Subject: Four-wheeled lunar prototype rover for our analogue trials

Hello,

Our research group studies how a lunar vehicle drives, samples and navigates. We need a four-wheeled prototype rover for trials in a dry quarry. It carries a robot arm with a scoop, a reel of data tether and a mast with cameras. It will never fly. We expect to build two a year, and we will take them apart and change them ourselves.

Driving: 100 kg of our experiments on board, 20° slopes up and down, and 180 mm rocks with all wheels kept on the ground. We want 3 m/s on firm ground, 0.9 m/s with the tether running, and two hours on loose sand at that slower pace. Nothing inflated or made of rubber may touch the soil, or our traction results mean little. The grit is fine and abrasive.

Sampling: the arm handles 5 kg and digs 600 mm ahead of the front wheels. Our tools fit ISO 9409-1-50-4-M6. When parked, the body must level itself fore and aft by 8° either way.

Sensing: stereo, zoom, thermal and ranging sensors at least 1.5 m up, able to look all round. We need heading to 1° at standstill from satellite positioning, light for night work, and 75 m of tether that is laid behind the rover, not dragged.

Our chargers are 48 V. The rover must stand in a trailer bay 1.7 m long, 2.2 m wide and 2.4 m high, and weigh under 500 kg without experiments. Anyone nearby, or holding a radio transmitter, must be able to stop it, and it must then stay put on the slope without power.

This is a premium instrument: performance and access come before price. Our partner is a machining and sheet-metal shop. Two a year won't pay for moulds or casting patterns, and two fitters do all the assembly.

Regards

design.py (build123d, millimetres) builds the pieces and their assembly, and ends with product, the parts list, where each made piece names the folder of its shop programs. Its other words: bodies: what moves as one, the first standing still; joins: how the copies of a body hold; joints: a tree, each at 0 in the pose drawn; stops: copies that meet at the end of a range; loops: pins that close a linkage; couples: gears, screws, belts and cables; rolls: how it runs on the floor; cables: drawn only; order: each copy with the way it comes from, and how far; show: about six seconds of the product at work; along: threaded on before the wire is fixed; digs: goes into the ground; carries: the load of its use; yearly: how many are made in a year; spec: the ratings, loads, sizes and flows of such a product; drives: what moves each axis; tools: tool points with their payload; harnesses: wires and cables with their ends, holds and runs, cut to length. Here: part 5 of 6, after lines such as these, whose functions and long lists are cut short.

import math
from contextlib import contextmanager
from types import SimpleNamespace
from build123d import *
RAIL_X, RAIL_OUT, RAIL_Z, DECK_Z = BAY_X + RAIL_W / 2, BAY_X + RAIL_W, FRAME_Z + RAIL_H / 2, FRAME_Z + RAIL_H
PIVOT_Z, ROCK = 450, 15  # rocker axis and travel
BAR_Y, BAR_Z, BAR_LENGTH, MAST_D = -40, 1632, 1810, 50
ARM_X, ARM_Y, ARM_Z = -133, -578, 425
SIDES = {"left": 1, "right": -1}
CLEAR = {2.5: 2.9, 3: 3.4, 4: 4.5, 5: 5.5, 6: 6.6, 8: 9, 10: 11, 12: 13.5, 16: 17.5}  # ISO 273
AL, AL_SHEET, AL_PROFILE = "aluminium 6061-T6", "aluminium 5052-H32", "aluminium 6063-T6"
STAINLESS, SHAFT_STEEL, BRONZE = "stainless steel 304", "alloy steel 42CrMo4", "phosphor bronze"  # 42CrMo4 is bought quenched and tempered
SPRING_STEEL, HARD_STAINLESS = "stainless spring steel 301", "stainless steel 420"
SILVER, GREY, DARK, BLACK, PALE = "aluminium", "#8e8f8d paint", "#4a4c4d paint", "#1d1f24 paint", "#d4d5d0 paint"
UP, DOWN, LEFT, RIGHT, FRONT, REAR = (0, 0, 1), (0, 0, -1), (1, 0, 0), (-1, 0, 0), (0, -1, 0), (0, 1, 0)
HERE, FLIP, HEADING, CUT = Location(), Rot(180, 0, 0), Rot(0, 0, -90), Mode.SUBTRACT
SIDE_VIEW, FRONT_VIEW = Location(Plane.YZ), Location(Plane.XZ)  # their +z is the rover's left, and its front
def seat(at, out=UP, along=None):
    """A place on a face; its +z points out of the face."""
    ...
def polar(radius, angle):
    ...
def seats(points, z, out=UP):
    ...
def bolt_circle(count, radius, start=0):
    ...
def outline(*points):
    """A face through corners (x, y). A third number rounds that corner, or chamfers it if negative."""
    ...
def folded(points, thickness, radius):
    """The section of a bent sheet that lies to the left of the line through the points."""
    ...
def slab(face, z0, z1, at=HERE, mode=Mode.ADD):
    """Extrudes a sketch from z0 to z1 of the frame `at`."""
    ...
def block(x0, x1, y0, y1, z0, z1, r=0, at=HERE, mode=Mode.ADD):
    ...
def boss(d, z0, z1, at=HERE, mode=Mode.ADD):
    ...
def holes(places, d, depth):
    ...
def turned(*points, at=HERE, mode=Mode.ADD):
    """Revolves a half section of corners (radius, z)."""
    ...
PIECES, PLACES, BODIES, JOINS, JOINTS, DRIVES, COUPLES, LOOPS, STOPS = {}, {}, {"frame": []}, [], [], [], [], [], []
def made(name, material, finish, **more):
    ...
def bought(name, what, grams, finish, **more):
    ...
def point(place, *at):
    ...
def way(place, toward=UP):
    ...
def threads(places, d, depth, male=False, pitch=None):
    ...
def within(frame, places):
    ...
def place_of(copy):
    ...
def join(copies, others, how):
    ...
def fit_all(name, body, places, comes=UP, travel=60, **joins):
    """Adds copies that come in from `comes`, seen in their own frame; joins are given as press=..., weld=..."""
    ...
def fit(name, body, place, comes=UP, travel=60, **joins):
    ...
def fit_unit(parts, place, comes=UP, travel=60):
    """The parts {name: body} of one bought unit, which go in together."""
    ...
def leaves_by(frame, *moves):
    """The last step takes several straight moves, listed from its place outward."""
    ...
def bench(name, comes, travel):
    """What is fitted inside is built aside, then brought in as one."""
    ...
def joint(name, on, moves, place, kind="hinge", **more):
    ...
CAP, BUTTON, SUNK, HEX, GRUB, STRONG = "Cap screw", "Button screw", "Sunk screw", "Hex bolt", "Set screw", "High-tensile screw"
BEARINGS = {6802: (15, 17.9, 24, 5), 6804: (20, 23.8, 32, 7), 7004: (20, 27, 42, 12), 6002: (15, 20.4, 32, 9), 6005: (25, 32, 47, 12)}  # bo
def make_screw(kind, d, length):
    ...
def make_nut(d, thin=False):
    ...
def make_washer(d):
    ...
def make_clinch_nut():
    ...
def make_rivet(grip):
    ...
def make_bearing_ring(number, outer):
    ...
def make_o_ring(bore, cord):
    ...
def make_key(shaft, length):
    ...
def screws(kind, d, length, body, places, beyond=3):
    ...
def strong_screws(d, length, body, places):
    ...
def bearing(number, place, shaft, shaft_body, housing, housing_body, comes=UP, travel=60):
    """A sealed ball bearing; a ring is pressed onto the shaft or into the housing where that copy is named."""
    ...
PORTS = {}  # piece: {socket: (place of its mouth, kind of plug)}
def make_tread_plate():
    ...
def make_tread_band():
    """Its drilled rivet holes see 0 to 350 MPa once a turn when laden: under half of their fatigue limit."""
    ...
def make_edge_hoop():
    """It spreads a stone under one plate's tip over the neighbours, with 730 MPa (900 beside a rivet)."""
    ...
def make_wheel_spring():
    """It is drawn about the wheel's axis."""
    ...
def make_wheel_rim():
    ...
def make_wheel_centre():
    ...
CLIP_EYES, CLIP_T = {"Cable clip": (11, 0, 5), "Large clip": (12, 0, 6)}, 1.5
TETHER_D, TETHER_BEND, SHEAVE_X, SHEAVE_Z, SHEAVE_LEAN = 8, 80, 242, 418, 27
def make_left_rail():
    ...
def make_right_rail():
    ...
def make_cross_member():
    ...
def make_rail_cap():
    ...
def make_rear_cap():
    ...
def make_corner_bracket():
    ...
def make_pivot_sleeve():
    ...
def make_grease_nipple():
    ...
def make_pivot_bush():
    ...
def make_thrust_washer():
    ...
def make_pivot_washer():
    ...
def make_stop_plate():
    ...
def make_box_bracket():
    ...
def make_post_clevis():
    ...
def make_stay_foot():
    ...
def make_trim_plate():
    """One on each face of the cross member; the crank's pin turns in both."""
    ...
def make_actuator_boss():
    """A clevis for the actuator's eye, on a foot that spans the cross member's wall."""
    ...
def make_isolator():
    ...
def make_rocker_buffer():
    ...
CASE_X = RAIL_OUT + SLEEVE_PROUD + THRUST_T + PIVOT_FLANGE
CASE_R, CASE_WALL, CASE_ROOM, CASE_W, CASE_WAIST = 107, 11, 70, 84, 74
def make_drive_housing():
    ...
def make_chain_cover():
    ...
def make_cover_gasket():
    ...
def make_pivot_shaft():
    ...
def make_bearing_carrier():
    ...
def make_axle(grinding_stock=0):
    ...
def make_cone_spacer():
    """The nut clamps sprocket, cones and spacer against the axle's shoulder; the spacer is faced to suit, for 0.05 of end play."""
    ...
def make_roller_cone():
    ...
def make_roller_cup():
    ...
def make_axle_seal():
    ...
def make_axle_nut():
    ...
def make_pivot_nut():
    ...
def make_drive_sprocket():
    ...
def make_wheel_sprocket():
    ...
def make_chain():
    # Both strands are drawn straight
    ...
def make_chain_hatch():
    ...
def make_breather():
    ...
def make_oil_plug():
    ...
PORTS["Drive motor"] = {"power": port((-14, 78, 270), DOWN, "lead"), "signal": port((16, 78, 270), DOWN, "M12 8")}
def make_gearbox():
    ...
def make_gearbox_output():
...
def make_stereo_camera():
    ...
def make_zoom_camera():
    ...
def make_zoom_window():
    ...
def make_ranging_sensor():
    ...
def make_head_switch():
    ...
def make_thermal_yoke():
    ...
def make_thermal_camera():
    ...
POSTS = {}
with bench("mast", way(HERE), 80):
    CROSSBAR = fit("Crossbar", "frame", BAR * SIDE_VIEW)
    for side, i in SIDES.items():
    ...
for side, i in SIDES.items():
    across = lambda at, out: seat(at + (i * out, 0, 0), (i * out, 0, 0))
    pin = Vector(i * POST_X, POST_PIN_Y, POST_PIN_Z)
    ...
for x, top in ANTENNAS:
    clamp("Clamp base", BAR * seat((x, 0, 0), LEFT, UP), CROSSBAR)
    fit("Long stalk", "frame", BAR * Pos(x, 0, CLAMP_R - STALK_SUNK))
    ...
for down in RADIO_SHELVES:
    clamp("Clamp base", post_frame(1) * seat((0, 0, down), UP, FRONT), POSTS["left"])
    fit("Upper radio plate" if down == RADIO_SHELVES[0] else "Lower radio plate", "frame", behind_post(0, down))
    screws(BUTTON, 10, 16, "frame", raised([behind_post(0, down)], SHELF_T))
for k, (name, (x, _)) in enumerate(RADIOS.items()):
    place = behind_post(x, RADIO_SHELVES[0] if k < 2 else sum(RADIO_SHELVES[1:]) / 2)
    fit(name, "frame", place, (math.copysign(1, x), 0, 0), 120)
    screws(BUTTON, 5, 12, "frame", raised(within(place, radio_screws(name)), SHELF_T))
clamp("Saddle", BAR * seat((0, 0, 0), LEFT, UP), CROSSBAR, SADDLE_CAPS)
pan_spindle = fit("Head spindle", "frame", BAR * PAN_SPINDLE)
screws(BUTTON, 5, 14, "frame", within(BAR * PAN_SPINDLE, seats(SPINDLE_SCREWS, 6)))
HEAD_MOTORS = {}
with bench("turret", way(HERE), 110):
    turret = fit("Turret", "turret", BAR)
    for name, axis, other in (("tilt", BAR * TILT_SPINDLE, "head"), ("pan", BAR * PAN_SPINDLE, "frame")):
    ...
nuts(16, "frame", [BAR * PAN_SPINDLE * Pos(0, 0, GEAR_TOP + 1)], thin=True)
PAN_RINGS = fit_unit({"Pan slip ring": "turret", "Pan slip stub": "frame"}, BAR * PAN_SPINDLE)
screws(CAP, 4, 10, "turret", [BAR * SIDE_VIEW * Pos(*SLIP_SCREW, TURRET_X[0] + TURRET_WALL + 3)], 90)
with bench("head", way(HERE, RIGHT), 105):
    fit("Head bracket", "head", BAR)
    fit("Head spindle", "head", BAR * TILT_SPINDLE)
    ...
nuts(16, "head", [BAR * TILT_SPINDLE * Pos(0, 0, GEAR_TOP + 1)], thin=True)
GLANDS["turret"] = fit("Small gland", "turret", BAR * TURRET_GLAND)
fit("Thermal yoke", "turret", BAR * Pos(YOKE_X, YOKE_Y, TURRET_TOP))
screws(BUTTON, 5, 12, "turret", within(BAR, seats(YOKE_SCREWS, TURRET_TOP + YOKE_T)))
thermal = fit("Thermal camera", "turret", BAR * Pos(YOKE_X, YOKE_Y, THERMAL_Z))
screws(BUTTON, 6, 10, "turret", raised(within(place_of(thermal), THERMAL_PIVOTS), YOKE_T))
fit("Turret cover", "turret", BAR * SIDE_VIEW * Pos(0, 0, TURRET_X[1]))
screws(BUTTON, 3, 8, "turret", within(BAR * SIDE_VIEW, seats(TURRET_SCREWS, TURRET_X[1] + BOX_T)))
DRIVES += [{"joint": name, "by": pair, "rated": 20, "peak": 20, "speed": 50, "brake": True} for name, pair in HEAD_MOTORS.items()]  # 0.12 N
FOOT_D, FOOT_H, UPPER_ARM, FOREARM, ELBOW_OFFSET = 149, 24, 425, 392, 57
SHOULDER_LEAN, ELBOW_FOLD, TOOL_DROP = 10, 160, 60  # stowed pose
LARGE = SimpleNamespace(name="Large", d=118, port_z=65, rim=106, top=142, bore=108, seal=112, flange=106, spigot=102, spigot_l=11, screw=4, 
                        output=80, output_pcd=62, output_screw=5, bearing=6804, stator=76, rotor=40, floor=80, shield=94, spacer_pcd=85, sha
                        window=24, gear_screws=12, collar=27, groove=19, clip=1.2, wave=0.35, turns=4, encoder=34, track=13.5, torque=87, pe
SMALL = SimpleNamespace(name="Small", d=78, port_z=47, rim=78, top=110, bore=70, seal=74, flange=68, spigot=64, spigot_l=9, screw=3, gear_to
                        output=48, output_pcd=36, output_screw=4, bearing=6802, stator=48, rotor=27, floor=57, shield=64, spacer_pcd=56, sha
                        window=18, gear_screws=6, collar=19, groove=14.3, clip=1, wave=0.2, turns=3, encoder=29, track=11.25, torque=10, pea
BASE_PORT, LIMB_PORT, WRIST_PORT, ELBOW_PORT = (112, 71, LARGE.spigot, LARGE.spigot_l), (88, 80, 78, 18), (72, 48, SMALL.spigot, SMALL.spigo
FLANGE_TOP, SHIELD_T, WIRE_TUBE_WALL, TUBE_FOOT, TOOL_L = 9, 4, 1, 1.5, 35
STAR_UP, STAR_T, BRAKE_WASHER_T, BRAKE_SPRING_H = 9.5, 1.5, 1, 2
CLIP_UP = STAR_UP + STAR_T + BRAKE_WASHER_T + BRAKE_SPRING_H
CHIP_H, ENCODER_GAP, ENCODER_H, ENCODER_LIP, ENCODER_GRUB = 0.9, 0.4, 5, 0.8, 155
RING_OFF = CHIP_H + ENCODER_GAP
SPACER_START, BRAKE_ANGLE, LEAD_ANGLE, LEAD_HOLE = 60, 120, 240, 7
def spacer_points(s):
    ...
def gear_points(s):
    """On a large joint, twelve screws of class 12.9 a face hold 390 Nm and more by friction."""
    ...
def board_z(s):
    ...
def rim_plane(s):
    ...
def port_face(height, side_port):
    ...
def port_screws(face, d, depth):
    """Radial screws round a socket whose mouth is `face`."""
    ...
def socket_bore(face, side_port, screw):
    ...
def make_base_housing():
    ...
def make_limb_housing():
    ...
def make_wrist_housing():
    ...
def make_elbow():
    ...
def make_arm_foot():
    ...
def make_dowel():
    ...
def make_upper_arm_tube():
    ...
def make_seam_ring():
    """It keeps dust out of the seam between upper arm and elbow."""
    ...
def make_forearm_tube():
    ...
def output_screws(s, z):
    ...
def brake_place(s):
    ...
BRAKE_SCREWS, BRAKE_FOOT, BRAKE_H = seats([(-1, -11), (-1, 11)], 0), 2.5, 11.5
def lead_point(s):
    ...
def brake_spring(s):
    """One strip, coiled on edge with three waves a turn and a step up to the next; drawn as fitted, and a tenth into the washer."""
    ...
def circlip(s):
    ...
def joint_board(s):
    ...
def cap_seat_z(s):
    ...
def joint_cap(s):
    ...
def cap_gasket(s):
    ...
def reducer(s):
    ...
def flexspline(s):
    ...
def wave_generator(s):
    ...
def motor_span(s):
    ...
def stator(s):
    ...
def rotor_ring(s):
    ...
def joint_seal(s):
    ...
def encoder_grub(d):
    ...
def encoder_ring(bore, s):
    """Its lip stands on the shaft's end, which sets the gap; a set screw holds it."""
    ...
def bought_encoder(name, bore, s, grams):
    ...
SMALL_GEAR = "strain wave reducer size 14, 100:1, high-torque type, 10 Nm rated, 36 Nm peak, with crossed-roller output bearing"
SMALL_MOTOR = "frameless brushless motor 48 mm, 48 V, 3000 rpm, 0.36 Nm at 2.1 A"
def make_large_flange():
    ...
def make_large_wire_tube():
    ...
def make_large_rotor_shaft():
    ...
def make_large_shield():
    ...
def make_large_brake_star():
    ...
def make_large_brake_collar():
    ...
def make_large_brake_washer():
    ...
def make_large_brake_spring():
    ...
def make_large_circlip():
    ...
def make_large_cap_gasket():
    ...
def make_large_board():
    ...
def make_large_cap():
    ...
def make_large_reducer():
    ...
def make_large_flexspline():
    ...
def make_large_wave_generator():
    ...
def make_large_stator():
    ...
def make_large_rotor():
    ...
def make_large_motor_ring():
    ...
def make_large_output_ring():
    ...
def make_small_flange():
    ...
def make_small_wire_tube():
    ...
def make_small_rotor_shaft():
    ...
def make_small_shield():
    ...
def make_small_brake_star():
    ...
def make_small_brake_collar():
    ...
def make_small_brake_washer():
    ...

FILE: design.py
@bought("Small brake spring", "nested wave spring 15.5 x 20, three turns of 0.2, 3.5 free, 75 N at 2", 0.6, "stainless steel", material=SPRING_STEEL, flexible=True)
def make_small_brake_spring():
    return brake_spring(SMALL)


@bought("Small circlip", "circlip DIN 471 for a 15 mm shaft", 0.7, "blackened steel", material="spring steel", flexible=True)
def make_small_circlip():
    return circlip(SMALL)


@made("Small cap gasket", "foam", "black rubber")
def make_small_cap_gasket():
    return cap_gasket(SMALL)


@made("Small board", "FR4", "green plastic")
def make_small_board():
    return joint_board(SMALL)


@made("Small cap", "PA12", "#c3dde6 plastic")
def make_small_cap():
    return joint_cap(SMALL)


@bought("Small reducer", SMALL_GEAR, 230, "steel")
def make_small_reducer():
    return reducer(SMALL)


@bought("Small flexspline", SMALL_GEAR, 85, "steel", threads=threads(output_screws(SMALL, FLANGE_TOP), SMALL.output_screw, 6.5))
def make_small_flexspline():
    return flexspline(SMALL)


@bought("Small wave generator", SMALL_GEAR, 45, "steel")
def make_small_wave_generator():
    return wave_generator(SMALL)


@bought("Small stator", SMALL_MOTOR, 110, "copper")
def make_small_stator():
    return stator(SMALL)


@bought("Small rotor", SMALL_MOTOR, 30, "blackened steel")
def make_small_rotor():
    return rotor_ring(SMALL)


@bought_encoder("Small motor ring", BEARINGS[SMALL.bearing][0], SMALL, 7)
def make_small_motor_ring():
    return encoder_ring(BEARINGS[SMALL.bearing][0], SMALL)


@bought_encoder("Small output ring", SMALL.tube, SMALL, 8)
def make_small_output_ring():
    return encoder_ring(SMALL.tube, SMALL)


@bought("Large seal", "lip seal 106 x 112 x 3.5", 5, "black rubber", material="rubber NBR")
def make_large_seal():
    return joint_seal(LARGE)


@bought("Small seal", "lip seal 68 x 74 x 3.5", 3, "black rubber", material="rubber NBR")
def make_small_seal():
    return joint_seal(SMALL)


@bought("Lead grommet", "silicone grommet for a 7 mm hole", 0.2, "black rubber", material="silicone")
def make_lead_grommet():
    r = LEAD_HOLE / 2
    with BuildPart() as part:
        turned((r - 1, -3), (r + 0.6, -3), (r + 0.6, -2), (r, -2), (r, SHIELD_T), (r + 0.6, SHIELD_T), (r + 0.6, SHIELD_T + 1), (r - 1, SHIELD_T + 1))
    return part.part


@bought("Brake solenoid", "spring-applied pin brake solenoid 48 V 2 W, drawn released", 14, "zinc steel")
def make_brake_solenoid():
    with BuildPart() as part:
        block(-6, 6, -7, 7, 0, BRAKE_H, 1)
        block(-5, 3, -14, 14, 0, BRAKE_FOOT, 2)
        boss(4, -8, -6, Pos(0, 0, STAR_UP - SHIELD_T + STAR_T / 2) * SIDE_VIEW)  # without current the hardened pin springs 4 mm into the star; it is one with its body
        holes(raised(BRAKE_SCREWS, BRAKE_FOOT), CLEAR[2.5], BRAKE_FOOT)
    return part.part


TOOL_BOLTS = bolt_circle(4, 25, 45)  # ISO 9409-1-50-4-M6
SCOOP, SCOOP_T, SCOOP_BEND, LIP_BEVEL, LIP_LAND = (72, 68, 90), 3, 3, 30, 0.8


@made("Tool flange", AL, SILVER)
def make_tool_flange():
    with BuildPart() as part:
        turned((0, 0), (36, 0), (36, 10 - TOOL_L), (31.5, 6 - TOOL_L), (31.5, -TOOL_L, -0.5), (15.75, -TOOL_L, -0.5), (15.75, 6 - TOOL_L), (0, 6 - TOOL_L))
        socket_bore(HERE, WRIST_PORT, SMALL.screw)
        holes(seats(TOOL_BOLTS, -TOOL_L, DOWN), 6, 13)
        holes(seats([(25, 0)], -TOOL_L, DOWN), 6.02, 8)
    return part.part


@made("Scoop", STAINLESS, "stainless steel")
def make_scoop(bevelled=True):
    x, y, length = SCOOP[0] / 2, SCOOP[1] / 2, SCOOP[2]
    with BuildPart() as part:
        slab(folded([(-x, y - 12), (-x, -y), (x, -y), (x, y - 12)], SCOOP_T, SCOOP_BEND), SCOOP_T, length)
        slab(outline((y - 12, 40), (y - 12, length), (12 - y, length)), -x, x, SIDE_VIEW, CUT)
        if bevelled:
            block(-x, x, -10, 0, -10, 10, at=Pos(0, SCOOP_T - LIP_LAND - y, length) * Rot(-LIP_BEVEL, 0, 0), mode=CUT)
    return part.part


@made("Scoop back", STAINLESS, "stainless steel")
def make_scoop_back():
    """It is welded to floor and sides in one unbroken seam, so that no sand runs out."""
    x, y, r = SCOOP[0] / 2, SCOOP[1] / 2, SCOOP_BEND + SCOOP_T
    with BuildPart() as part:
        block(-x, x, -y, y, 0, SCOOP_T, r)
        holes(seats(TOOL_BOLTS, SCOOP_T), CLEAR[6], SCOOP_T)
    return part.part


# ---------------------------------------------------------------- the six joints, and their assembly
upper_way, fore_way = (Vector(0, *polar(1, 90 - angle)) for angle in (SHOULDER_LEAN, SHOULDER_LEAN + ELBOW_FOLD))
tool_back = Vector(math.cos(math.radians(TOOL_DROP)), 0, math.sin(math.radians(TOOL_DROP)))
base_at = seat((ARM_X, ARM_Y, ARM_Z + FOOT_H), UP, RIGHT)
shoulder_at = seat((base_at * port_face(LARGE.port_z, BASE_PORT)).position, RIGHT, upper_way)
elbow_at = seat(shoulder_at.position + upper_way * UPPER_ARM, RIGHT, -upper_way)
bend_at = seat(elbow_at.position, LEFT, fore_way)
wrist1_at = seat((bend_at * Pos(FOREARM, 0, ELBOW_OFFSET - SMALL.port_z)).position, LEFT, -fore_way)
wrist2_at = seat(wrist1_at.position + (-WRIST_PORT[1], SMALL.port_z, 0), FRONT, LEFT)
wrist3_at = seat(wrist2_at.position + (0, WRIST_PORT[1], 0) - tool_back * SMALL.port_z, tool_back, FRONT)
wrist_socket = port_face(SMALL.port_z, WRIST_PORT)
ARM = {name: SimpleNamespace(size=size, housing=housing, at=at, socket=socket, body=body, output=output) for name, size, housing, at, socket, body, output in [
    ("base", LARGE, "Base housing", base_at, ARM_BASE * Pos(0, 0, FOOT_H), "shoulder", "frame"),
    ("shoulder", LARGE, "Limb housing", shoulder_at, base_at * port_face(LARGE.port_z, BASE_PORT), "upper arm", "shoulder"),
    ("elbow", LARGE, "Limb housing", elbow_at, bend_at * FLIP, "upper arm", "forearm"),
    ("wrist 1", SMALL, "Wrist housing", wrist1_at, wrist2_at * wrist_socket, "forearm", "first wrist link"),
    ("wrist 2", SMALL, "Wrist housing", wrist2_at, wrist3_at * wrist_socket, "first wrist link", "second wrist link"),
    ("wrist 3", SMALL, "Wrist housing", wrist3_at, wrist3_at, "second wrist link", "tool")]}


def fit_encoder(name, body, place, shaft):
    fit(name, body, place)
    return screws(GRUB, 3, 6, body, [place * encoder_grub(shaft) * Pos(0, 0, 6)])[0]


def build_joint(name, j):
    s, at, spin, piece = j.size, j.at, f"{name} rotor", lambda what: f"{j.size.name} {what}"
    housing = fit(j.housing, j.body, at)
    j.stator = fit(piece("stator"), j.body, at, travel=90, glue=housing)
    with bench(spin, way(at), 110):
        shaft = fit(piece("rotor shaft"), spin, at)
        magnets = fit(piece("rotor"), spin, at, glue=shaft)
        bearing(s.bearing, at * Pos(0, 0, s.gear_top + 3), shaft, spin, housing, j.body, DOWN)
        _, rear_ring = bearing(s.bearing, at * Pos(0, 0, s.floor), shaft, spin, None, j.body)
        fit(piece("brake collar"), spin, at * Pos(0, 0, s.floor), press=shaft)
    fit(piece("shield"), j.body, at, press=rear_ring)
    fit("Lead grommet", j.body, at * Pos(*lead_point(s), s.floor))
    fit_all("Spacer", j.body, within(at, seats(spacer_points(s), s.floor + SHIELD_T)))
    _, cup, wave = fit_unit({piece("reducer"): j.body, piece("flexspline"): j.output, piece("wave generator"): spin}, at, DOWN)
    PLACES[piece("flexspline")][-1] = j.socket  # the output is turned as the next link is
    join(wave, shaft, "glue")
    strong_screws(s.screw, s.gear_screw, j.body, within(at, seats(gear_points(s), FLANGE_TOP + 1, DOWN)))
    fit(piece("seal"), j.body, at, DOWN, press=housing)
    with bench(f"{name} output", way(at, DOWN), 130):
        fit(piece("wire tube"), j.output, j.socket, glue=fit(piece("flange"), j.output, j.socket))
    strong_screws(s.output_screw, 16 if s is LARGE else 14, j.output, within(j.socket, output_screws(s, 0)))
    for what, up in (("brake star", STAR_UP), ("brake washer", STAR_UP + STAR_T), ("brake spring", CLIP_UP - BRAKE_SPRING_H)):
        fit(piece(what), spin, at * Pos(0, 0, s.floor + up))
    fit(piece("circlip"), spin, at * Pos(0, 0, s.floor + CLIP_UP), snap=shaft)
    fit_encoder(piece("motor ring"), spin, at * Pos(0, 0, board_z(s) - RING_OFF - ENCODER_H), BEARINGS[s.bearing][0])
    j.brake = fit("Brake solenoid", j.body, at * brake_place(s))
    screws(CAP, 2.5, 6, j.body, within(at * brake_place(s), raised(BRAKE_SCREWS, BRAKE_FOOT)))
    j.board = fit(piece("board"), j.body, at * Pos(0, 0, board_z(s)))
    fit_all("Spacer", j.body, within(at, seats(spacer_points(s), board_z(s) + BOARD_T)))
    j.ring = fit_encoder(piece("output ring"), j.output, at * Pos(0, 0, board_z(s) + BOARD_T + RING_OFF), s.tube)
    fit(piece("cap gasket"), j.body, at * rim_plane(s), glue=housing)
    leaves_by(at, (0, 0, 70))
    carried = name in ("base", "shoulder")  # these housings turn about their own outputs
    joint(name, *((j.output, j.body) if carried else (j.body, j.output)), at * Pos(0, 0, FLANGE_TOP + 6), range=[-2 * ELBOW_FOLD, 0] if name == "elbow" else [-360, 360])
    joint(spin, j.body, spin, at * Pos(0, 0, s.port_z))
    COUPLES.append({"follows": spin, "drive": name, "ratio": 100 if carried else -100, "between": [wave, cup], "unit": True})
    DRIVES.append({"joint": name, "by": [j.stator, magnets], "rated": s.torque, "peak": s.peak, "speed": 180, "brake": True})  # rated: the reducer's; peak: motor x 100 x 0.8


def pin_socket(body, face, side_port, screw):
    screws(SUNK, screw, 10 if screw == 4 else 8, body, port_screws(face, side_port[0], side_port[3]), 50 if body == "frame" else 3)


def close_joints(*names):
    for j in (ARM[name] for name in names):
        fit(f"{j.size.name} cap", j.body, j.at)
        screws(CAP, 3, 8, j.body, within(j.at, seats(spacer_points(j.size), cap_seat_z(j.size) + 3)), 22)


def mount_joint(name, comes):
    with bench(name + " joint", comes, 40):
        build_joint(name, ARM[name])


fit_all("Dowel", "frame", within(ARM_BASE, seats(ARM_DOWELS, -PEDESTAL_T)), press=PEDESTAL)
fit("Arm foot", "frame", ARM_BASE)
screws(BUTTON, 8, 20, "frame", within(ARM_BASE, seats(ARM_BOLTS, 10)))
with bench("arm", way(HERE), 60):
    upper_root, upper_end = (at * port_face(LARGE.port_z, LIMB_PORT) for at in (shoulder_at, elbow_at))
    fore_root = bend_at * port_face(ELBOW_OFFSET, ELBOW_PORT)
    fit("Seam ring", "upper arm", upper_end, DOWN, 30, glue=fit("Upper arm tube", "upper arm", upper_root))
    for name, face in (("shoulder", upper_root), ("elbow", upper_end)):
        mount_joint(name, way(face, DOWN))
        pin_socket("upper arm", face, LIMB_PORT, LARGE.screw)
    mount_joint("base", way(shoulder_at, DOWN))
    pin_socket("shoulder", ARM["shoulder"].socket, BASE_PORT, LARGE.screw)
    with bench("forearm", way(bend_at), 40):
        fit("Forearm tube", "forearm", fore_root)
        fit("Elbow", "forearm", bend_at, RIGHT)
        pin_socket("forearm", fore_root, ELBOW_PORT, LARGE.screw)
        for name, body in (("wrist 1", "forearm"), ("wrist 2", "first wrist link"), ("wrist 3", "second wrist link")):
            mount_joint(name, way(ARM[name].at, RIGHT))
            pin_socket(body, ARM[name].at * wrist_socket, WRIST_PORT, SMALL.screw)
        fit("Tool flange", "tool", wrist3_at, DOWN)
        pin_socket("tool", wrist3_at, WRIST_PORT, SMALL.screw)
        TOOL_FACE = wrist3_at * Pos(0, 0, -TOOL_L) * FLIP
        with bench("scoop", way(TOOL_FACE), 30):
            fit("Scoop", "tool", TOOL_FACE, weld=fit("Scoop back", "tool", TOOL_FACE))
        screws(BUTTON, 6, 12, "tool", within(TOOL_FACE, seats(TOOL_BOLTS, SCOOP_T)))
        close_joints("wrist 2", "wrist 3")
    pin_socket("forearm", ARM["elbow"].socket, BASE_PORT, LARGE.screw)
    close_joints("shoulder", "elbow", "wrist 1")
pin_socket("frame", ARM["base"].socket, BASE_PORT, LARGE.screw)
close_joints("base")

# ================================================================ wiring
# 48 V, 100 A: two packs in parallel > isolator > fuse block
#   40 A a side > contactor > motor drive > drive motor (35 A); its brake and encoder share the signal cable
#   10 A > arm controller > bus (48 V, CAN) through the six joint boards, each driving its motor (11 A or 2.1 A a phase at peak torque) and brake and reading its two encoder rings
#     The controller's breaker passes 8 A, and 25 A for 2 s: at full speed a large joint draws 7.1 A at rated and 12.3 A at peak torque
#     3 A fuse on the elbow's board > the thinner bus and 3 A plugs of the three wrists, which the controller holds to 2.7 A together
#   3 A > safety relay > mast hub > pan slip ring > both head drives (1.3 A each, CAN)
#   15 A > converter
# 24 V, 25 A: converter > computer, network switch, safety relay and vehicle board, and through that relay the board's drives (9 A)
#   bridges (5 A fuse each) > reel motor (4 A, with encoder) and trim motor (4 A, with potentiometer); 2 A fuse > level wind (1 A, CAN)
#   vehicle board > rocker sensors (3.3 V), indicators (0.5 A fuse) and mast hub (6.9 A at most, on a 10 A fuse and a 12 A plug)
#   mast hub > floodlights (1 A each), radio, position receiver, and through the pan slip ring two powered Ethernet links,
#     to the thermal camera and to the head switch with its three sensors (100 W over Ethernet in all)
# CAN: each bus has 120 ohms at both ends: computer and right motor drive; mast hub and tilt drive; arm controller and the board of wrist 3, whose jumper is soldered shut
# Stop: either button or the radio, each on two channels, opens the safety relay, which drops both contactors, stops the arm controller and cuts off reel, level wind, trim and head.
#   Springs then set the brakes of wheels and arm; reel, trim and head lock themselves. Computer, radio, cameras and lamps stay on.
#   The relay closes again only on the reset button of the radio stop's transmitter, and only if both contactors' mirror contacts show them open.
HARNESSES = []
FREE_LENGTHS = {  # of each run, in the order of its harness
    "left pack": [235, 120], "left feed": [140], "left drive": [88], "left motor": [165, 630], "left signal": [205, 594], "left coil": [310, 175], "left button": [360, 360],
    "left rocker": [330, 190, 190], "right pack": [230, 135], "right feed": [140], "right drive": [88], "right motor": [160, 630], "right signal": [195, 594], "right coil": [285],
    "right button": [440], "right rocker": [250, 190, 190], "isolator": [480], "converter": [72], "board supply": [200], "relay supply": [235], "computer supply": [205],
    "switch supply": [425], "bridges supply": [340], "bridges feed": [215], "computer bus": [165], "left bus": [155], "right bus": [195, 180, 190], "inertial unit": [215],
    "computer net": [155, 200, 165], "arm": [435, 395], "arm data": [295, 395], "arm stop": [320, 395], "reel": [280, 200], "level wind": [385, 265], "tether": [160, 135, 215, 250, 150],
    "tether end": [170, 97], "trim": [355, 465, 345], "head supply": [435], "head power": [290, 180, 290, 330, 295],
    "mast": [450, 330, 300], "mast data": [360, 350, 330, 395], "radio stop": [295, 320, 330, 505, 230, 255],
    "indicators": [220, 125, 275, 215, 230], "turret": [330, 120, 120, 120, 120, 165, 165, 380],
    "mast loom": [475, 120, 120, 120, 120, 160, 235, 470, 210, 165, 275, 155, 145, 150, 230, 315, 260, 160, 135, 85, 330, 260, 160, 135, 85], "data radio": [315],
    "position receiver": [220], "pan drive": [95], "tilt drive": [85], "head": [420], "thermal camera": [110, 320], "stereo": [190], "zoom": [235], "ranging": [180],
    "base bus": [210], "base motor": [85], "base brake": [70], "shoulder bus": [275], "shoulder motor": [85], "shoulder brake": [70], "elbow bus": [500], "elbow motor": [85],
    "elbow brake": [70], "wrist 1 bus": [640], "wrist 1 motor": [70], "wrist 1 brake": [39], "wrist 2 bus": [205], "wrist 2 motor": [70], "wrist 2 brake": [39],
    "wrist 3 bus": [200], "wrist 3 motor": [70], "wrist 3 brake": [39]}
COLOURS = ["brown", "blue", "white", "green", "yellow", "grey", "pink", "red", "black", "violet", "orange", "grey-pink"]
POST_WRAPS = range(560, 0, -120)
CODED = {"keyed": "coding pins"}
MADE_OFF = {"fitted_in_place": True}  # this end is made off once the cable is threaded


def socket_on(copy, label, **more):
    mouth, kind = PORTS[copy.rpartition("-")[0]][label]
    at = place_of(copy) * mouth
    return {"on": copy, "by": kind, "at": point(at), "out": way(at), "row": way(at, LEFT), **(CODED if "pluggable" in kind else {}), **more}


def lead_on(copy, at):
    return {"on": copy, "by": "lead", "at": point(at), "out": way(at), "row": way(at, REAR)}


def header(ref, board=VEHICLE_BOARD, **more):
    return {"board": board, "ref": ref, **(CODED if board == VEHICLE_BOARD else {}), **more}


def bus_header(ref, j, **more):
    return header(ref, j.board, **({"amps": 8.5} if j.size is LARGE else {}), **more)  # Micro-Fit contacts for AWG18


def grip(copy, *at, along=UP):
    return {"by": copy, "at": point(place_of(copy), *at), "along": way(place_of(copy), along)}


def through(label):
    return grip(GLANDS[label], 0, 0, 6)


def clipped(copy):
    return grip(copy, *CLIP_EYES[copy.rpartition("-")[0]], along=REAR)


def tie(copy, at, along):
    return {"tie": copy, "at": point(at), "along": way(at, along)}


def taped(copy, at, along):
    return {"by": "tape", "on": copy, "at": point(at), "along": way(at, along)}


def laced(bar, slot, *xs):
    """Ties on a lacing bar, in one of eight places round it."""
    return [tie(LACING_BARS[bar], place_of(LACING_BARS[bar]) * Pos(*polar(LACING_D / 2 + 3, 45 * slot), x), UP) for x in xs]


def led(frame, *points):
    return [tuple((frame * Pos(p)).position) for p in points]


def wires(size, amps, nets, data=None):
    """CAN wires are of the size `data`, where that is given."""
    colours = {"+48V": "red", "+24V": "orange", "GND": "black"}
    return lambda a, b: ("wires", [[net, f"{a}.{k + 1}", f"{b}.{k + 1}", f"{data if data and 'CAN' in net else size} {colours.get(net.split('>')[-1], COLOURS[k])}", 0.1 if "CAN" in net else amps] for k, net in enumerate(nets.split())])


def cable(kind, d, amps, nets="", first_pin=1):
    """The first two cores carry the load."""
    cores = [[net, str(k + first_pin), str(k + 1), COLOURS[k], amps if k < 2 else 0.1] for k, net in enumerate(nets.split())]
    return lambda a, b: ("cables", [{"kind": kind, "d": d, "from": a, "to": b, **({"cores": cores} if cores else {"amps": amps})}])


def harness(name, *connections, cover=None, **more):
    """A connection is its conductors, then its way: an end, holds and points, and the other end."""
    nodes, runs, entry = [], {}, {"name": name, "wires": [], "cables": [], **more}
    for conductors, *route in connections:
        nodes += [n for n in route if isinstance(n, dict) and n not in nodes]
        stations = [(k, f"n{nodes.index(n) + 1}") for k, n in enumerate(route) if isinstance(n, dict)]
        for (i, a), (j, b) in zip(stations, stations[1:]):
            runs.setdefault((a, b), [point(HERE, *p) for p in route[i + 1:j]])
        kind, rows = conductors(stations[0][1], stations[-1][1])
        entry[kind] += rows
    lengths = FREE_LENGTHS.get(name, [0] * len(runs))
    entry["runs"] = [{"via": [a, length, *points, b], **({"cover": cover} if cover else {})} for ((a, b), points), length in zip(runs.items(), lengths)]
    for word, is_hold in (("ends", False), ("holds", True)):
        entry[word] = {f"n{k + 1}": n for k, n in enumerate(nodes) if ("along" in n) == is_hold}
    HARNESSES.append(entry)


def in_box(name, *connection, **more):
    harness(name, connection, after=BOX_DOWN, **more)


FUSES, CONVERTER, RELAY, COMPUTER, SWITCH, HUB = (f"{name}-1" for name in ("Fuse block", "Converter", "Safety relay", "Computer", "Network switch", "Mast hub"))
ETHERNET, PATCH, CAN_BUS = cable("Cat6 screened cable", 6, 0.5), cable("Cat5e screened cable, two pairs", 4.5, 0.5), cable("3x0.25 screened cable", 4.8, 0.1, "CANH CANL GND")
STOP_LOOP, COAX = cable("4x0.5 cable", 6, 0.2, "S11 S12 S21 S22"), cable("coax RG316", 2.5, 0.1)

for n, (side, i) in enumerate(SIDES.items(), 1):
    contactor, drive, pack_x = f"Contactor-{n}", f"Motor drive-{n}", LARGE_GLANDS[f"{side} pack"][0]
    across = lambda slot, *xs: laced(1, slot, *xs) if i > 0 else []
    in_pivot = lambda y: [(i * 272, y, PIVOT_Z + 55), (i * 292, y, PIVOT_Z + 18), (i * 340, y, PIVOT_Z), (i * RAIL_X, y, PIVOT_Z), (i * (CASE_X + CASE_W), y, PIVOT_Z - 6)]
    in_box(f"{side} pack", wires("10 mm2 silicone", 44, "+48V GND"), socket_on(PACKS[side], "out"), (pack_x, 320, 455), (pack_x, 255, 510), through(f"{side} pack"), socket_on(FUSES, f"{side} pack"), cover="sleeve")
    in_box(f"{side} feed", wires("6 mm2 silicone", 35, "+48V GND"), socket_on(FUSES, side), socket_on(contactor, "in"))
    in_box(f"{side} drive", wires("6 mm2 silicone", 35, "+48V GND"), socket_on(contactor, "out"), socket_on(drive, "in"))
    in_box(f"{side} motor", wires("6 mm2 silicone", 35, "U V W"), socket_on(drive, "motor"), through(f"{side} motor"), *in_pivot(-8 * i), socket_on(MOTORS[side], "power"), cover="braid")
    in_box(f"{side} signal", cable("8x0.25 screened flex cable", 6.2, 0.8, "BRAKE+ BRAKE- +5V GND CLK+ CLK- DATA+ DATA-"), socket_on(drive, "signal", **MADE_OFF), through(f"{side} signal"),
           *in_pivot(9 * i), socket_on(MOTORS[side], "signal"))
    in_box(f"{side} coil", wires("0.5 mm2", 0.4, "COIL GND MIRROR1 MIRROR2"), socket_on(RELAY, side), *across(0, 70), socket_on(contactor, "coil"), cover="twisted")
    in_box(f"{side} button", STOP_LOOP, socket_on(RELAY, f"{side} button"), *across(2, 60), socket_on(f"Stop button-{3 - n}", "in"))
    in_box(f"{side} rocker", cable("3x0.5 cable", 6, 0.1, f"+3V3 GND {side.upper()}POS"), header(f"J{6 + n}", **MADE_OFF), *laced(1, 6, i * 200), through(f"{side} rocker"), (i * 310, 130, 465), socket_on(ROCKER_SENSORS[side], "out"))
in_box("isolator", wires("16 mm2 silicone", 87, "BATTERY +48V"), socket_on(FUSES, "switch"), socket_on("Main switch-1", "in"))
in_box("converter", wires("2.5 mm2", 12, "+48V GND"), socket_on(FUSES, "converter"), socket_on(CONVERTER, "in"))
for label, end, amps in (("board", header("J1"), 7.5), ("bridges", socket_on(RELAY, "bridges in"), 9), ("relay", socket_on(RELAY, "in"), 1), ("computer", socket_on(COMPUTER, "in"), 2), ("switch", socket_on(SWITCH, "in"), 1)):
    in_box(f"{label} supply", wires("1.5 mm2", amps, "+24V GND"), socket_on(CONVERTER, label), end)
in_box("bridges feed", wires("1.5 mm2", 9, "DRIVE24 GND"), socket_on(RELAY, "bridges out"), header("J10"))
in_box("head supply", wires("0.75 mm2", 2.6, "+48V GND"), socket_on(FUSES, "head"), socket_on(RELAY, "head in"), cover="twisted")
in_box("computer bus", CAN_BUS, socket_on(COMPUTER, "bus"), header("J2"))
in_box("left bus", CAN_BUS, header("J3"), socket_on("Motor drive-1", "bus in"))
in_box("right bus", CAN_BUS, socket_on("Motor drive-1", "bus out"), *laced(1, 4, 80, -90), socket_on("Motor drive-2", "bus in"))
in_box("inertial unit", cable("USB cable", 4, 0.2), socket_on(COMPUTER, "usb"), socket_on("Inertial unit-1", "usb"))
in_box("computer net", PATCH, socket_on(COMPUTER, "net"), *laced(0, 6, 80, -110), socket_on(SWITCH, "computer"))
for label, conductors, start, inlet in (("arm", cable("2x1.5 cable", 7.5, 8, "+48V GND"), socket_on(FUSES, "arm"), "power"), ("arm data", ETHERNET, socket_on(SWITCH, "arm", **MADE_OFF), "data"),
                                        ("arm stop", STOP_LOOP, socket_on(RELAY, "arm", **MADE_OFF), "stop")):
    in_box(label, conductors, start, through(label), (SMALL_GLANDS[label][0] - 10, -245, 498), socket_on(ARM_CONTROLLER, inlet))
in_box("reel", cable("5x0.5 cable", 6.2, 4, "REELA REELB +3V3 GND REELPOS"), header("J5", **MADE_OFF), through("reel"), (232, -245, 515), socket_on(REEL_MOTOR[0], "in"))
in_box("level wind", cable("4x0.5 screened cable, two pairs", 6.2, 1, "WIND24 GND CANH CANL"), header("J11", **MADE_OFF), through("level wind"), (250, -100, 420), socket_on(WIND_DRIVE[0], "in"))
in_box("tether", ETHERNET, socket_on(SWITCH, "tether", **MADE_OFF), *laced(0, 4, -70, 60), through("tether"), (215, -235, 512), through("reel stand"), *led(REEL, (0, -74, 90)), socket_on(REEL_RINGS[0], "out"))
harness("tether end", (cable("Cat6 screened cable", TETHER_D, 0.5), socket_on(REEL_RINGS[1], "out"), *led(REEL, (30, -55, 170)), clipped(TETHER_CLIP), lead_on(TETHER, REEL * TETHER_TAIL)), after="@drum")
in_box("trim", cable("5x0.5 flex cable", 6.2, 4, "TRIMA TRIMB +3V3 GND TRIMPOS"), header("J6", **MADE_OFF), through("trim"), (-10, 270, 505), clipped(CLIPS["trim"]), (212, 575, 532), (195, 615, 470), (150, 670, 360), socket_on(trim_drive[0], "in"))
on_post = lambda d, *downs, turn=0: [taped(POSTS["left"], post_frame(1) * Rot(0, 0, turn) * Pos(0, -(MAST_D + d) / 2, down), UP) for down in downs]
for label, conductors, start, *rest in (
        ("mast", cable("3x1.5 cable", 8, 6.9, "MAST24 GND LAMP"), [header("J4", **MADE_OFF)], (338, 580, 660), socket_on(HUB, "power")),
        ("head power", cable("2x0.75 cable", 6.2, 2.6, "+48V GND"), [socket_on(RELAY, "head out"), *laced(1, 1, -40, 130)], (372, 580, 660), socket_on(HUB, "drives")),
        ("mast data", ETHERNET, [socket_on(SWITCH, "mast", **MADE_OFF), *laced(1, 3, 10)], (320, 580, 700), socket_on(HUB, "net")),
        ("radio stop", cable("8x0.25 screened cable", 6.2, 0.2, "+24V GND S31 S32 S41 S42 RESET1 RESET2"), [socket_on(RELAY, "radio", **MADE_OFF), *laced(1, 6, -20)], (300, 585, 600), (437, 500, 715), *on_post(6.2, 945, 770),
         socket_on("Stop receiver-1", "out"))):
    in_box(label, conductors, *start, through(label), (SMALL_GLANDS[label][0] + 10, 270, 505), clipped(CLIPS[label]), *rest)
harness("indicators", *[(cable("2x0.14 cable", 3, 0.02, f"PANEL24 LED{n}", 2 * n - 1), header("J9"), *laced(0, 2, 100, 220), socket_on(f"Indicator-{n}", "in")) for n in (1, 2, 3)], after=BOX_DOWN)

on_bar = lambda d, *xs, turn=0: [taped(CROSSBAR, BAR * Rot(turn, 0, 0) * Pos(x, (MAST_D + d) / 2), LEFT) for x in xs]
on_stalk = lambda n: [taped(f"Long stalk-{n}", place_of(f"Long stalk-{n}") * Pos(0, (STALK_D + 2.5) / 2, z), UP) for z in (85, 215)]
up_post = led(post_frame(1), (0, -66, RADIO_SHELVES[0])) + on_post(10, *POST_WRAPS)
to_left, to_right = on_bar(7, 560), on_bar(7, 290, 130) + led(BAR, (0, 50, -5)) + on_bar(7, -130, -280, -420, -560)
harness("turret", (cable("12x0.25 screened cable, PTFE cores", 6, 2.6, "+48V GND CANH CANL TX+ TX- RX+ RX- TX2+ TX2- RX2+ RX2-"), socket_on(HUB, "head", **MADE_OFF), *led(post_frame(1), (-30, -66, RADIO_SHELVES[0])),
                   *on_post(6, *POST_WRAPS, turn=-25), *on_bar(6, 290, 130, turn=-25), *led(BAR, (75, 30, -50), (32, 12, -88), (0, 0, -45), (0, 0, SADDLE_TOP)), socket_on(PAN_RINGS[1], "in")))
harness("mast loom",
        *[(cable("2x0.5 cable", 4.6, 1, "+24V LAMP"), socket_on(HUB, f"lamp {n}"), *up_post, *ties, socket_on(f"Floodlight-{n}", "in")) for n, ties in enumerate((to_left, to_right), 1)],
        *[(COAX, socket_on("Position receiver-1", f"antenna {n}"), *up_post, *ties, socket_on(f"Antenna-{n}", "out")) for n, ties in enumerate((to_right + on_bar(2.5, -800) + on_stalk(1), to_left + on_bar(2.5, 800) + on_stalk(2)), 1)])
harness("data radio", (PATCH, socket_on(HUB, "radio"), socket_on("Data radio-1", "net")))
harness("position receiver", (PATCH, socket_on(HUB, "position"), socket_on("Position receiver-1", "net")))
for name, points in (("pan", [(28, 22, 152), (25, 56, 154)]), ("tilt", [(15, -28, 151), (42, -36, 150), (46, -52, 150)])):
    harness(f"{name} drive", (wires("AWG24 PTFE", 1.3, "+48V GND CANH CANL"), socket_on(PAN_RINGS[0], name), *led(BAR, *points), socket_on(HEAD_MOTORS[name][0], "in")), after=GLANDS["turret"])
harness("head", (wires("AWG26 PTFE", 0.6, "TX+ TX- RX+ RX-"), socket_on(PAN_RINGS[0], "head"),
                 *led(BAR, (14, -4, 195), (42, -16, 170), (47, -70, 95), (34, TILT_Y, TILT_Z), (-66, TILT_Y, TILT_Z), (-135, -102, 88)), socket_on("Head switch-1", "in", **MADE_OFF)), cover="twisted", after=GLANDS["turret"])
harness("thermal camera", (ETHERNET, socket_on(PAN_RINGS[0], "thermal"), through("turret"), *led(BAR, (-5, 175, 220)), socket_on(thermal, "net", **MADE_OFF)), after=thermal)
for label, camera in (("stereo", "Stereo camera-1"), ("zoom", "Zoom camera-1"), ("ranging", "Ranging sensor-1")):
    harness(label, (PATCH, socket_on("Head switch-1", label), socket_on(camera, "net")))


def by_tube(name):
    """From a joint's board out through its wire tube; at the elbow, from the fused plug."""
    j = ARM[name]
    return [header("J5", j.board, **MADE_OFF) if name == "elbow" else bus_header("J1", j, **MADE_OFF), *led(j.at, (0, j.size.board / 6, j.size.top - 9), (0, 0, board_z(j.size) + 9), (0, 0, 0))]


def by_port(name):
    """From a joint's board down its notch and out through the side port."""
    j, r = ARM[name], ARM[name].size.board / 2
    return [bus_header("J2", j), *led(j.at, (r - 8, 0, j.size.top - 12), (r - 2, 0, board_z(j.size)), (r + 3, 0, j.size.floor + 3), (r + 9, 0, j.size.port_z + 2))]


for name, near, far, amps, step in (
        ("base", [socket_on(ARM_CONTROLLER, "arm")], by_tube("base"), 8, "@arm"), ("shoulder", by_port("base"), by_tube("shoulder"), 8, "@base joint"),
        ("elbow", by_port("shoulder"), by_port("elbow"), 8, "@elbow joint"), ("wrist 1", by_tube("elbow") + led(bend_at, (8, 0, 40), (50, 0, ELBOW_OFFSET)), by_port("wrist 1"), 2.7, "@forearm"),
        ("wrist 2", by_tube("wrist 1"), by_port("wrist 2"), 1.8, "@wrist 2 joint"), ("wrist 3", by_tube("wrist 2"), by_port("wrist 3"), 0.9, "@wrist 3 joint")):
    j, s = ARM[name], ARM[name].size
    over_edge = lambda angle: led(j.at * Rot(0, 0, angle), (s.board / 2 - 2, 0, board_z(s)), (s.board / 2 - 7, 0, s.top - 13))
    harness(f"{name} bus", (wires("AWG18 PTFE" if s is LARGE else "AWG22 PTFE", amps, "WRIST48>" * (name == "wrist 1") + "+48V GND CANH CANL", "AWG24 PTFE" if name == "base" else "AWG26 PTFE"), *near, *far[::-1]), cover="twisted" * (name == "elbow"), after=step)
    harness(f"{name} motor", (wires(*(("AWG16 PTFE", 11) if s is LARGE else ("AWG24 PTFE", 2.1)), "U V W"), lead_on(j.stator, j.at * Pos(*lead_point(s), motor_span(s)[1]) * Rot(0, 0, LEAD_ANGLE)),
                              *led(j.at, (*lead_point(s), s.floor + SHIELD_T)), *over_edge(LEAD_ANGLE), header("J3", j.board, **MADE_OFF)), after=j.ring)
    harness(f"{name} brake", (wires("AWG26 PTFE", 0.05, "+48V BRAKE"), lead_on(j.brake, place_of(j.brake) * Pos(4, 0, BRAKE_H)), *over_edge(BRAKE_ANGLE), header("J4", j.board)), after=j.ring)


if __name__ == "__main__":
    cross_member = make_cross_member()
    left_rail = make_left_rail()
    pivot_sleeve = make_pivot_sleeve()
    rail_cap = make_rail_cap()
    rear_cap = make_rear_cap()
    stop_plate = make_stop_plate()
    box_bracket = make_box_bracket()
    post_clevis = make_post_clevis()
    stay_foot = make_stay_foot()
    right_rail = make_right_rail()
    trim_plate = make_trim_plate()
    actuator_boss = make_actuator_boss()
    tether_pipe = make_tether_pipe()
    pivot_bush = make_pivot_bush()
    thrust_washer = make_thrust_washer()
    drive_housing = make_drive_housing()
    end_washer = make_end_washer()
    bearing_carrier = make_bearing_carrier()
    cone_spacer = make_cone_spacer()
    axle = make_axle()
    chain_hatch = make_chain_hatch()
    cover_gasket = make_cover_gasket()
    chain_cover = make_chain_cover()
    pivot_shaft = make_pivot_shaft()
    link_lug = make_link_lug()
    pivot_washer = make_pivot_washer()
    pin_bush = make_pin_bush()
    trim_crank = make_trim_crank()
    eye_bush = make_eye_bush()
    crank_pin = make_crank_pin()
    lever_pin = make_lever_pin()
    differential_lever = make_differential_lever()
    link = make_link()
    front_sill = make_front_sill()
    middle_sill = make_middle_sill()
    rear_sill = make_rear_sill()
    pedestal_leg = make_pedestal_leg()
    stand_post = make_stand_post()
    pedestal_brace = make_pedestal_brace()
    reel_stand = make_reel_stand()
    bearer = make_bearer()
    tray_shim = make_tray_shim()
    stand_tie = make_stand_tie()
    sheave_bracket = make_sheave_bracket()
    sheave_pin = make_sheave_pin()
    sheave_guard = make_sheave_guard()
    sheave = make_sheave()
    sheave_circlip = make_sheave_circlip()
    fairlead = make_fairlead()
    corner_bracket = make_corner_bracket()
    plug_gasket = make_plug_gasket()
    pedestal_plate = make_pedestal_plate()
    reel_quill = make_reel_quill()
    reel_shaft = make_reel_shaft()
    reel_drum = make_reel_drum()
    reel_flange = make_reel_flange()
    reel_plate = make_reel_plate()
    reel_hub = make_reel_hub()
    upright = make_upright()
    top_rail = make_top_rail()
    tether_guide = make_tether_guide()
    wheel_rim = make_wheel_rim()
    wheel_centre = make_wheel_centre()
    wheel_spring = make_wheel_spring()
    tread_band = make_tread_band()
    edge_hoop = make_edge_hoop()
    tread_plate = make_tread_plate()
    battery_tray = make_battery_tray()
    battery_stop = make_battery_stop()
    battery_pad = make_battery_pad()
    battery_strap = make_battery_strap()
    heat_plate = make_heat_plate()
    vehicle_board = make_vehicle_board()
    foot_gasket = make_foot_gasket()
    gap_washer = make_gap_washer()
    box_left_side = make_box_left_side()
    box_front = make_box_front()
    box_rear = make_box_rear()
    lacing_bar = make_lacing_bar()
    box_right_side = make_box_right_side()
    control_panel = make_control_panel()
    box_angle = make_box_angle()
    brow_plate = make_brow_plate()
    brow_strip = make_brow_strip()
    lid_gasket = make_lid_gasket()
    box_lid = make_box_lid()
    crossbar = make_crossbar()
    mast_post = make_mast_post()
    post_plug = make_post_plug()
    knee = make_knee()
    stay_lug = make_stay_lug()
    stay_tube = make_stay_tube()
    stay_rod = make_stay_rod()
    stay_plug = make_stay_plug()
    lamp_clamp = make_lamp_clamp()
    clamp_cap = make_clamp_cap()
    clamp_base = make_clamp_base()
    long_stalk = make_long_stalk()
    stalk_collar = make_stalk_collar()
    end_bracket = make_end_bracket()
    upper_radio_plate = make_upper_radio_plate()
    lower_radio_plate = make_lower_radio_plate()
    saddle = make_saddle()
    head_spindle = make_head_spindle()
    turret = make_turret()
    head_bracket = make_head_bracket()
    thermal_yoke = make_thermal_yoke()
    turret_cover = make_turret_cover()
    arm_foot = make_arm_foot()
    upper_arm_tube = make_upper_arm_tube()
    seam_ring = make_seam_ring()
    limb_housing = make_limb_housing()
    large_rotor_shaft = make_large_rotor_shaft()
    large_shield = make_large_shield()
    large_flange = make_large_flange()
    large_wire_tube = make_large_wire_tube()
    large_brake_collar = make_large_brake_collar()
    large_brake_star = make_large_brake_star()
    large_brake_washer = make_large_brake_washer()
    large_board = make_large_board()
    large_cap_gasket = make_large_cap_gasket()
    base_housing = make_base_housing()
    forearm_tube = make_forearm_tube()
    elbow = make_elbow()
    wrist_housing = make_wrist_housing()
    small_rotor_shaft = make_small_rotor_shaft()
    small_shield = make_small_shield()
    small_flange = make_small_flange()
    small_wire_tube = make_small_wire_tube()
    small_brake_collar = make_small_brake_collar()
    small_brake_star = make_small_brake_star()
    small_brake_washer = make_small_brake_washer()
    small_board = make_small_board()
    small_cap_gasket = make_small_cap_gasket()
    tool_flange = make_tool_flange()
    scoop_back = make_scoop_back()
    scoop = make_scoop()
    small_cap = make_small_cap()
    large_cap = make_large_cap()
    grease_nipple = make_grease_nipple()
    rocker_buffer = make_rocker_buffer()
    gearbox = make_gearbox()
    gearbox_output = make_gearbox_output()
    gearbox_input = make_gearbox_input()
    drive_motor = make_drive_motor()
    drive_rotor = make_drive_rotor()
    drive_brake = make_drive_brake()
    drive_encoder = make_drive_encoder()
    motor_cover = make_motor_cover()
    drive_sprocket = make_drive_sprocket()
    roller_cup = make_roller_cup()
    roller_cone = make_roller_cone()
    axle_seal = make_axle_seal()
    wheel_sprocket = make_wheel_sprocket()
    axle_nut = make_axle_nut()
    chain = make_chain()
    oil_plug = make_oil_plug()
    breather = make_breather()
    tow_eye = make_tow_eye()
    pivot_nut = make_pivot_nut()
    rocker_magnet = make_rocker_magnet()
    rocker_sensor = make_rocker_sensor()
    trim_actuator = make_trim_actuator()
    actuator_rod = make_actuator_rod()
    actuator_pin = make_actuator_pin()
    fork_pin = make_fork_pin()
    fork_ring = make_fork_ring()
    rod_end = make_rod_end()
    rod_end_ball = make_rod_end_ball()
    slot_nut = make_slot_nut()
    wind_slide = make_wind_slide()
    wind_carriage = make_wind_carriage()
    small_circlip = make_small_circlip()
    arm_controller = make_arm_controller()
    small_gland = make_small_gland()
    reel_slip_ring = make_reel_slip_ring()
    reel_slip_rotor = make_reel_slip_rotor()
    reel_drive = make_reel_drive()
    reel_drive_output = make_reel_drive_output()
    large_clip = make_large_clip()
    tether = make_tether()
    isolator = make_isolator()
    battery_pack = make_battery_pack()
    tie_bolt = make_tie_bolt()
    large_gland = make_large_gland()
    middle_gland = make_middle_gland()
    fuse_block = make_fuse_block()
    contactor = make_contactor()

    motor_drive = make_motor_drive()
    converter = make_converter()
    safety_relay = make_safety_relay()
    computer = make_computer()
    network_switch = make_network_switch()
    inertial_unit = make_inertial_unit()
    spacer = make_spacer()
    indicator = make_indicator()
    panel_nut = make_panel_nut()
    stop_button = make_stop_button()
    main_switch = make_main_switch()
    cable_clip = make_cable_clip()
    tube_plug = make_tube_plug()
    grommet = make_grommet()
    floodlight = make_floodlight()
    floodlight_lens = make_floodlight_lens()
    antenna = make_antenna()
    stop_receiver = make_stop_receiver()
    data_radio = make_data_radio()
    mast_hub = make_mast_hub()
    position_receiver = make_position_receiver()
    head_drive = make_head_drive()
    head_drive_output = make_head_drive_output()
    pan_slip_ring = make_pan_slip_ring()
    pan_slip_stub = make_pan_slip_stub()
    ranging_sensor = make_ranging_sensor()
    zoom_camera = make_zoom_camera()
    zoom_window = make_zoom_window()
    stereo_camera = make_stereo_camera()
    head_switch = make_head_switch()
    thermal_camera = make_thermal_camera()
    dowel = make_dowel()
    large_stator = make_large_stator()
    large_rotor = make_large_rotor()
    lead_grommet = make_lead_grommet()
    large_reducer = make_large_reducer()
    large_flexspline = make_large_flexspline()
    large_wave_generator = make_large_wave_generator()
    large_seal = make_large_seal()
    large_brake_spring = make_large_brake_spring()
    large_circlip = make_large_circlip()
    large_motor_ring = make_large_motor_ring()
    brake_solenoid = make_brake_solenoid()
    large_output_ring = make_large_output_ring()
    small_stator = make_small_stator()
    small_rotor = make_small_rotor()
    small_reducer = make_small_reducer()
    small_flexspline = make_small_flexspline()
    small_wave_generator = make_small_wave_generator()
    small_seal = make_small_seal()
    small_brake_spring = make_small_brake_spring()
    small_motor_ring = make_small_motor_ring()
    small_output_ring = make_small_output_ring()
    bearing_6002_inner = make_bearing_ring(6002, outer=False)
    bearing_6002_outer = make_bearing_ring(6002, outer=True)
    bearing_6005_inner = make_bearing_ring(6005, outer=False)
    bearing_6005_outer = make_bearing_ring(6005, outer=True)
    bearing_6802_inner = make_bearing_ring(6802, outer=False)
    bearing_6802_outer = make_bearing_ring(6802, outer=True)
    bearing_6804_inner = make_bearing_ring(6804, outer=False)
    bearing_6804_outer = make_bearing_ring(6804, outer=True)
    bearing_7004_inner = make_bearing_ring(7004, outer=False)
    bearing_7004_outer = make_bearing_ring(7004, outer=True)
    button_screw_m10x14 = make_screw(BUTTON, 10, 14)
    button_screw_m10x16 = make_screw(BUTTON, 10, 16)
    button_screw_m3x8 = make_screw(BUTTON, 3, 8)
    button_screw_m4x10 = make_screw(BUTTON, 4, 10)
    button_screw_m5x10 = make_screw(BUTTON, 5, 10)
    button_screw_m5x12 = make_screw(BUTTON, 5, 12)
    button_screw_m5x14 = make_screw(BUTTON, 5, 14)
    button_screw_m5x16 = make_screw(BUTTON, 5, 16)
    button_screw_m5x8 = make_screw(BUTTON, 5, 8)
    button_screw_m6x10 = make_screw(BUTTON, 6, 10)
    button_screw_m6x12 = make_screw(BUTTON, 6, 12)
    button_screw_m6x14 = make_screw(BUTTON, 6, 14)
    button_screw_m6x16 = make_screw(BUTTON, 6, 16)
    button_screw_m8x16 = make_screw(BUTTON, 8, 16)
    button_screw_m8x20 = make_screw(BUTTON, 8, 20)
    button_screw_m8x30 = make_screw(BUTTON, 8, 30)
    button_screw_m8x55 = make_screw(BUTTON, 8, 55)
    cap_screw_m12x40 = make_screw(CAP, 12, 40)
    cap_screw_m12x50 = make_screw(CAP, 12, 50)
    cap_screw_m12x55 = make_screw(CAP, 12, 55)
    cap_screw_m2_5x6 = make_screw(CAP, 2.5, 6)
    cap_screw_m3x8 = make_screw(CAP, 3, 8)
    cap_screw_m4x10 = make_screw(CAP, 4, 10)
    cap_screw_m4x45 = make_screw(CAP, 4, 45)
    cap_screw_m4x50 = make_screw(CAP, 4, 50)
    cap_screw_m4x55 = make_screw(CAP, 4, 55)
    cap_screw_m5x60 = make_screw(CAP, 5, 60)
    cap_screw_m6x16 = make_screw(CAP, 6, 16)
    cap_screw_m6x20 = make_screw(CAP, 6, 20)
    cap_screw_m6x30 = make_screw(CAP, 6, 30)
    cap_screw_m6x35 = make_screw(CAP, 6, 35)
    cap_screw_m6x75 = make_screw(CAP, 6, 75)
    cap_screw_m8x100 = make_screw(CAP, 8, 100)
    cap_screw_m8x25 = make_screw(CAP, 8, 25)
    cap_screw_m8x40 = make_screw(CAP, 8, 40)
    cap_screw_m8x95 = make_screw(CAP, 8, 95)
    clinch_nut = make_clinch_nut()
    hex_bolt_m10x25 = make_screw(HEX, 10, 25)
    hex_bolt_m12x25 = make_screw(HEX, 12, 25)
    hex_bolt_m12x85 = make_screw(HEX, 12, 85)
    hex_bolt_m8x14 = make_screw(HEX, 8, 14)
    high_tensile_screw_m3x25 = make_screw(CAP, 3, 25)
    high_tensile_screw_m4x14 = make_screw(CAP, 4, 14)
    high_tensile_screw_m4x40 = make_screw(CAP, 4, 40)
    high_tensile_screw_m5x16 = make_screw(CAP, 5, 16)
    high_tensile_screw_m8x30 = make_screw(CAP, 8, 30)
    key_6x32 = make_key(20, 32)
    lock_nut_m12 = make_nut(12)
    lock_nut_m8 = make_nut(8)
    o_ring_108x2_5 = make_o_ring(108, 2.5)
    o_ring_26x2_5 = make_o_ring(26, 2.5)
    o_ring_68x2_5 = make_o_ring(68, 2.5)
    o_ring_78x3_55 = make_o_ring(78, 3.55)
    rivet_4x5 = make_rivet(5)
    rivet_4x5_7 = make_rivet(5.7)
    rivet_4x8_5 = make_rivet(8.5)
    rivet_4x8_2 = make_rivet(8.2)
    rivet_4x9 = make_rivet(9)
    set_screw_m3x6 = make_screw(GRUB, 3, 6)
    set_screw_m4x6 = make_screw(GRUB, 4, 6)
    set_screw_m6x12 = make_screw(GRUB, 6, 12)
    sunk_screw_m3x8 = make_screw(SUNK, 3, 8)
    sunk_screw_m4x10 = make_screw(SUNK, 4, 10)
    sunk_screw_m8x30 = make_screw(SUNK, 8, 30)
    thin_nut_m10 = make_nut(10, thin=True)
    thin_nut_m12 = make_nut(12, thin=True)
    thin_nut_m16 = make_nut(16, thin=True)
    washer_m8 = make_washer(8)
    washer_m12 = make_washer(12)
    assembly = Compound(children=[
        *[HEADING * place * cross_member for place in PLACES["Cross member"]],  # Cross member
        *[HEADING * place * left_rail for place in PLACES["Left rail"]],  # Left rail
        *[HEADING * place * pivot_sleeve for place in PLACES["Pivot sleeve"]],  # Pivot sleeve
        *[HEADING * place * rail_cap for place in PLACES["Rail cap"]],  # Rail cap
        *[HEADING * place * rear_cap for place in PLACES["Rear cap"]],  # Rear cap
        *[HEADING * place * stop_plate for place in PLACES["Stop plate"]],  # Stop plate
        *[HEADING * place * box_bracket for place in PLACES["Box bracket"]],  # Box bracket
        *[HEADING * place * post_clevis for place in PLACES["Post clevis"]],  # Post clevis
        *[HEADING * place * stay_foot for place in PLACES["Stay foot"]],  # Stay foot
        *[HEADING * place * right_rail for place in PLACES["Right rail"]],  # Right rail
        *[HEADING * place * trim_plate for place in PLACES["Trim plate"]],  # Trim plate
        *[HEADING * place * actuator_boss for place in PLACES["Actuator boss"]],  # Actuator boss
        *[HEADING * place * tether_pipe for place in PLACES["Tether pipe"]],  # Tether pipe
        *[HEADING * place * pivot_bush for place in PLACES["Pivot bush"]],  # Pivot bush
        *[HEADING * place * thrust_washer for place in PLACES["Thrust washer"]],  # Thrust washer
        *[HEADING * place * drive_housing for place in PLACES["Drive housing"]],  # Drive housing
        *[HEADING * place * end_washer for place in PLACES["End washer"]],  # End washer
        *[HEADING * place * bearing_carrier for place in PLACES["Bearing carrier"]],  # Bearing carrier
        *[HEADING * place * cone_spacer for place in PLACES["Cone spacer"]],  # Cone spacer
        *[HEADING * place * axle for place in PLACES["Axle"]],  # Axle
        *[HEADING * place * chain_hatch for place in PLACES["Chain hatch"]],  # Chain hatch
        *[HEADING * place * cover_gasket for place in PLACES["Cover gasket"]],  # Cover gasket
        *[HEADING * place * chain_cover for place in PLACES["Chain cover"]],  # Chain cover
        *[HEADING * place * pivot_shaft for place in PLACES["Pivot shaft"]],  # Pivot shaft
        *[HEADING * place * link_lug for place in PLACES["Link lug"]],  # Link lug
        *[HEADING * place * pivot_washer for place in PLACES["Pivot washer"]],  # Pivot washer
        *[HEADING * place * pin_bush for place in PLACES["Pin bush"]],  # Pin bush
        *[HEADING * place * trim_crank for place in PLACES["Trim crank"]],  # Trim crank
        *[HEADING * place * eye_bush for place in PLACES["Eye bush"]],  # Eye bush
        *[HEADING * place * crank_pin for place in PLACES["Crank pin"]],  # Crank pin
        *[HEADING * place * lever_pin for place in PLACES["Lever pin"]],  # Lever pin
        *[HEADING * place * differential_lever for place in PLACES["Differential lever"]],  # Differential lever
        *[HEADING * place * link for place in PLACES["Link"]],  # Link
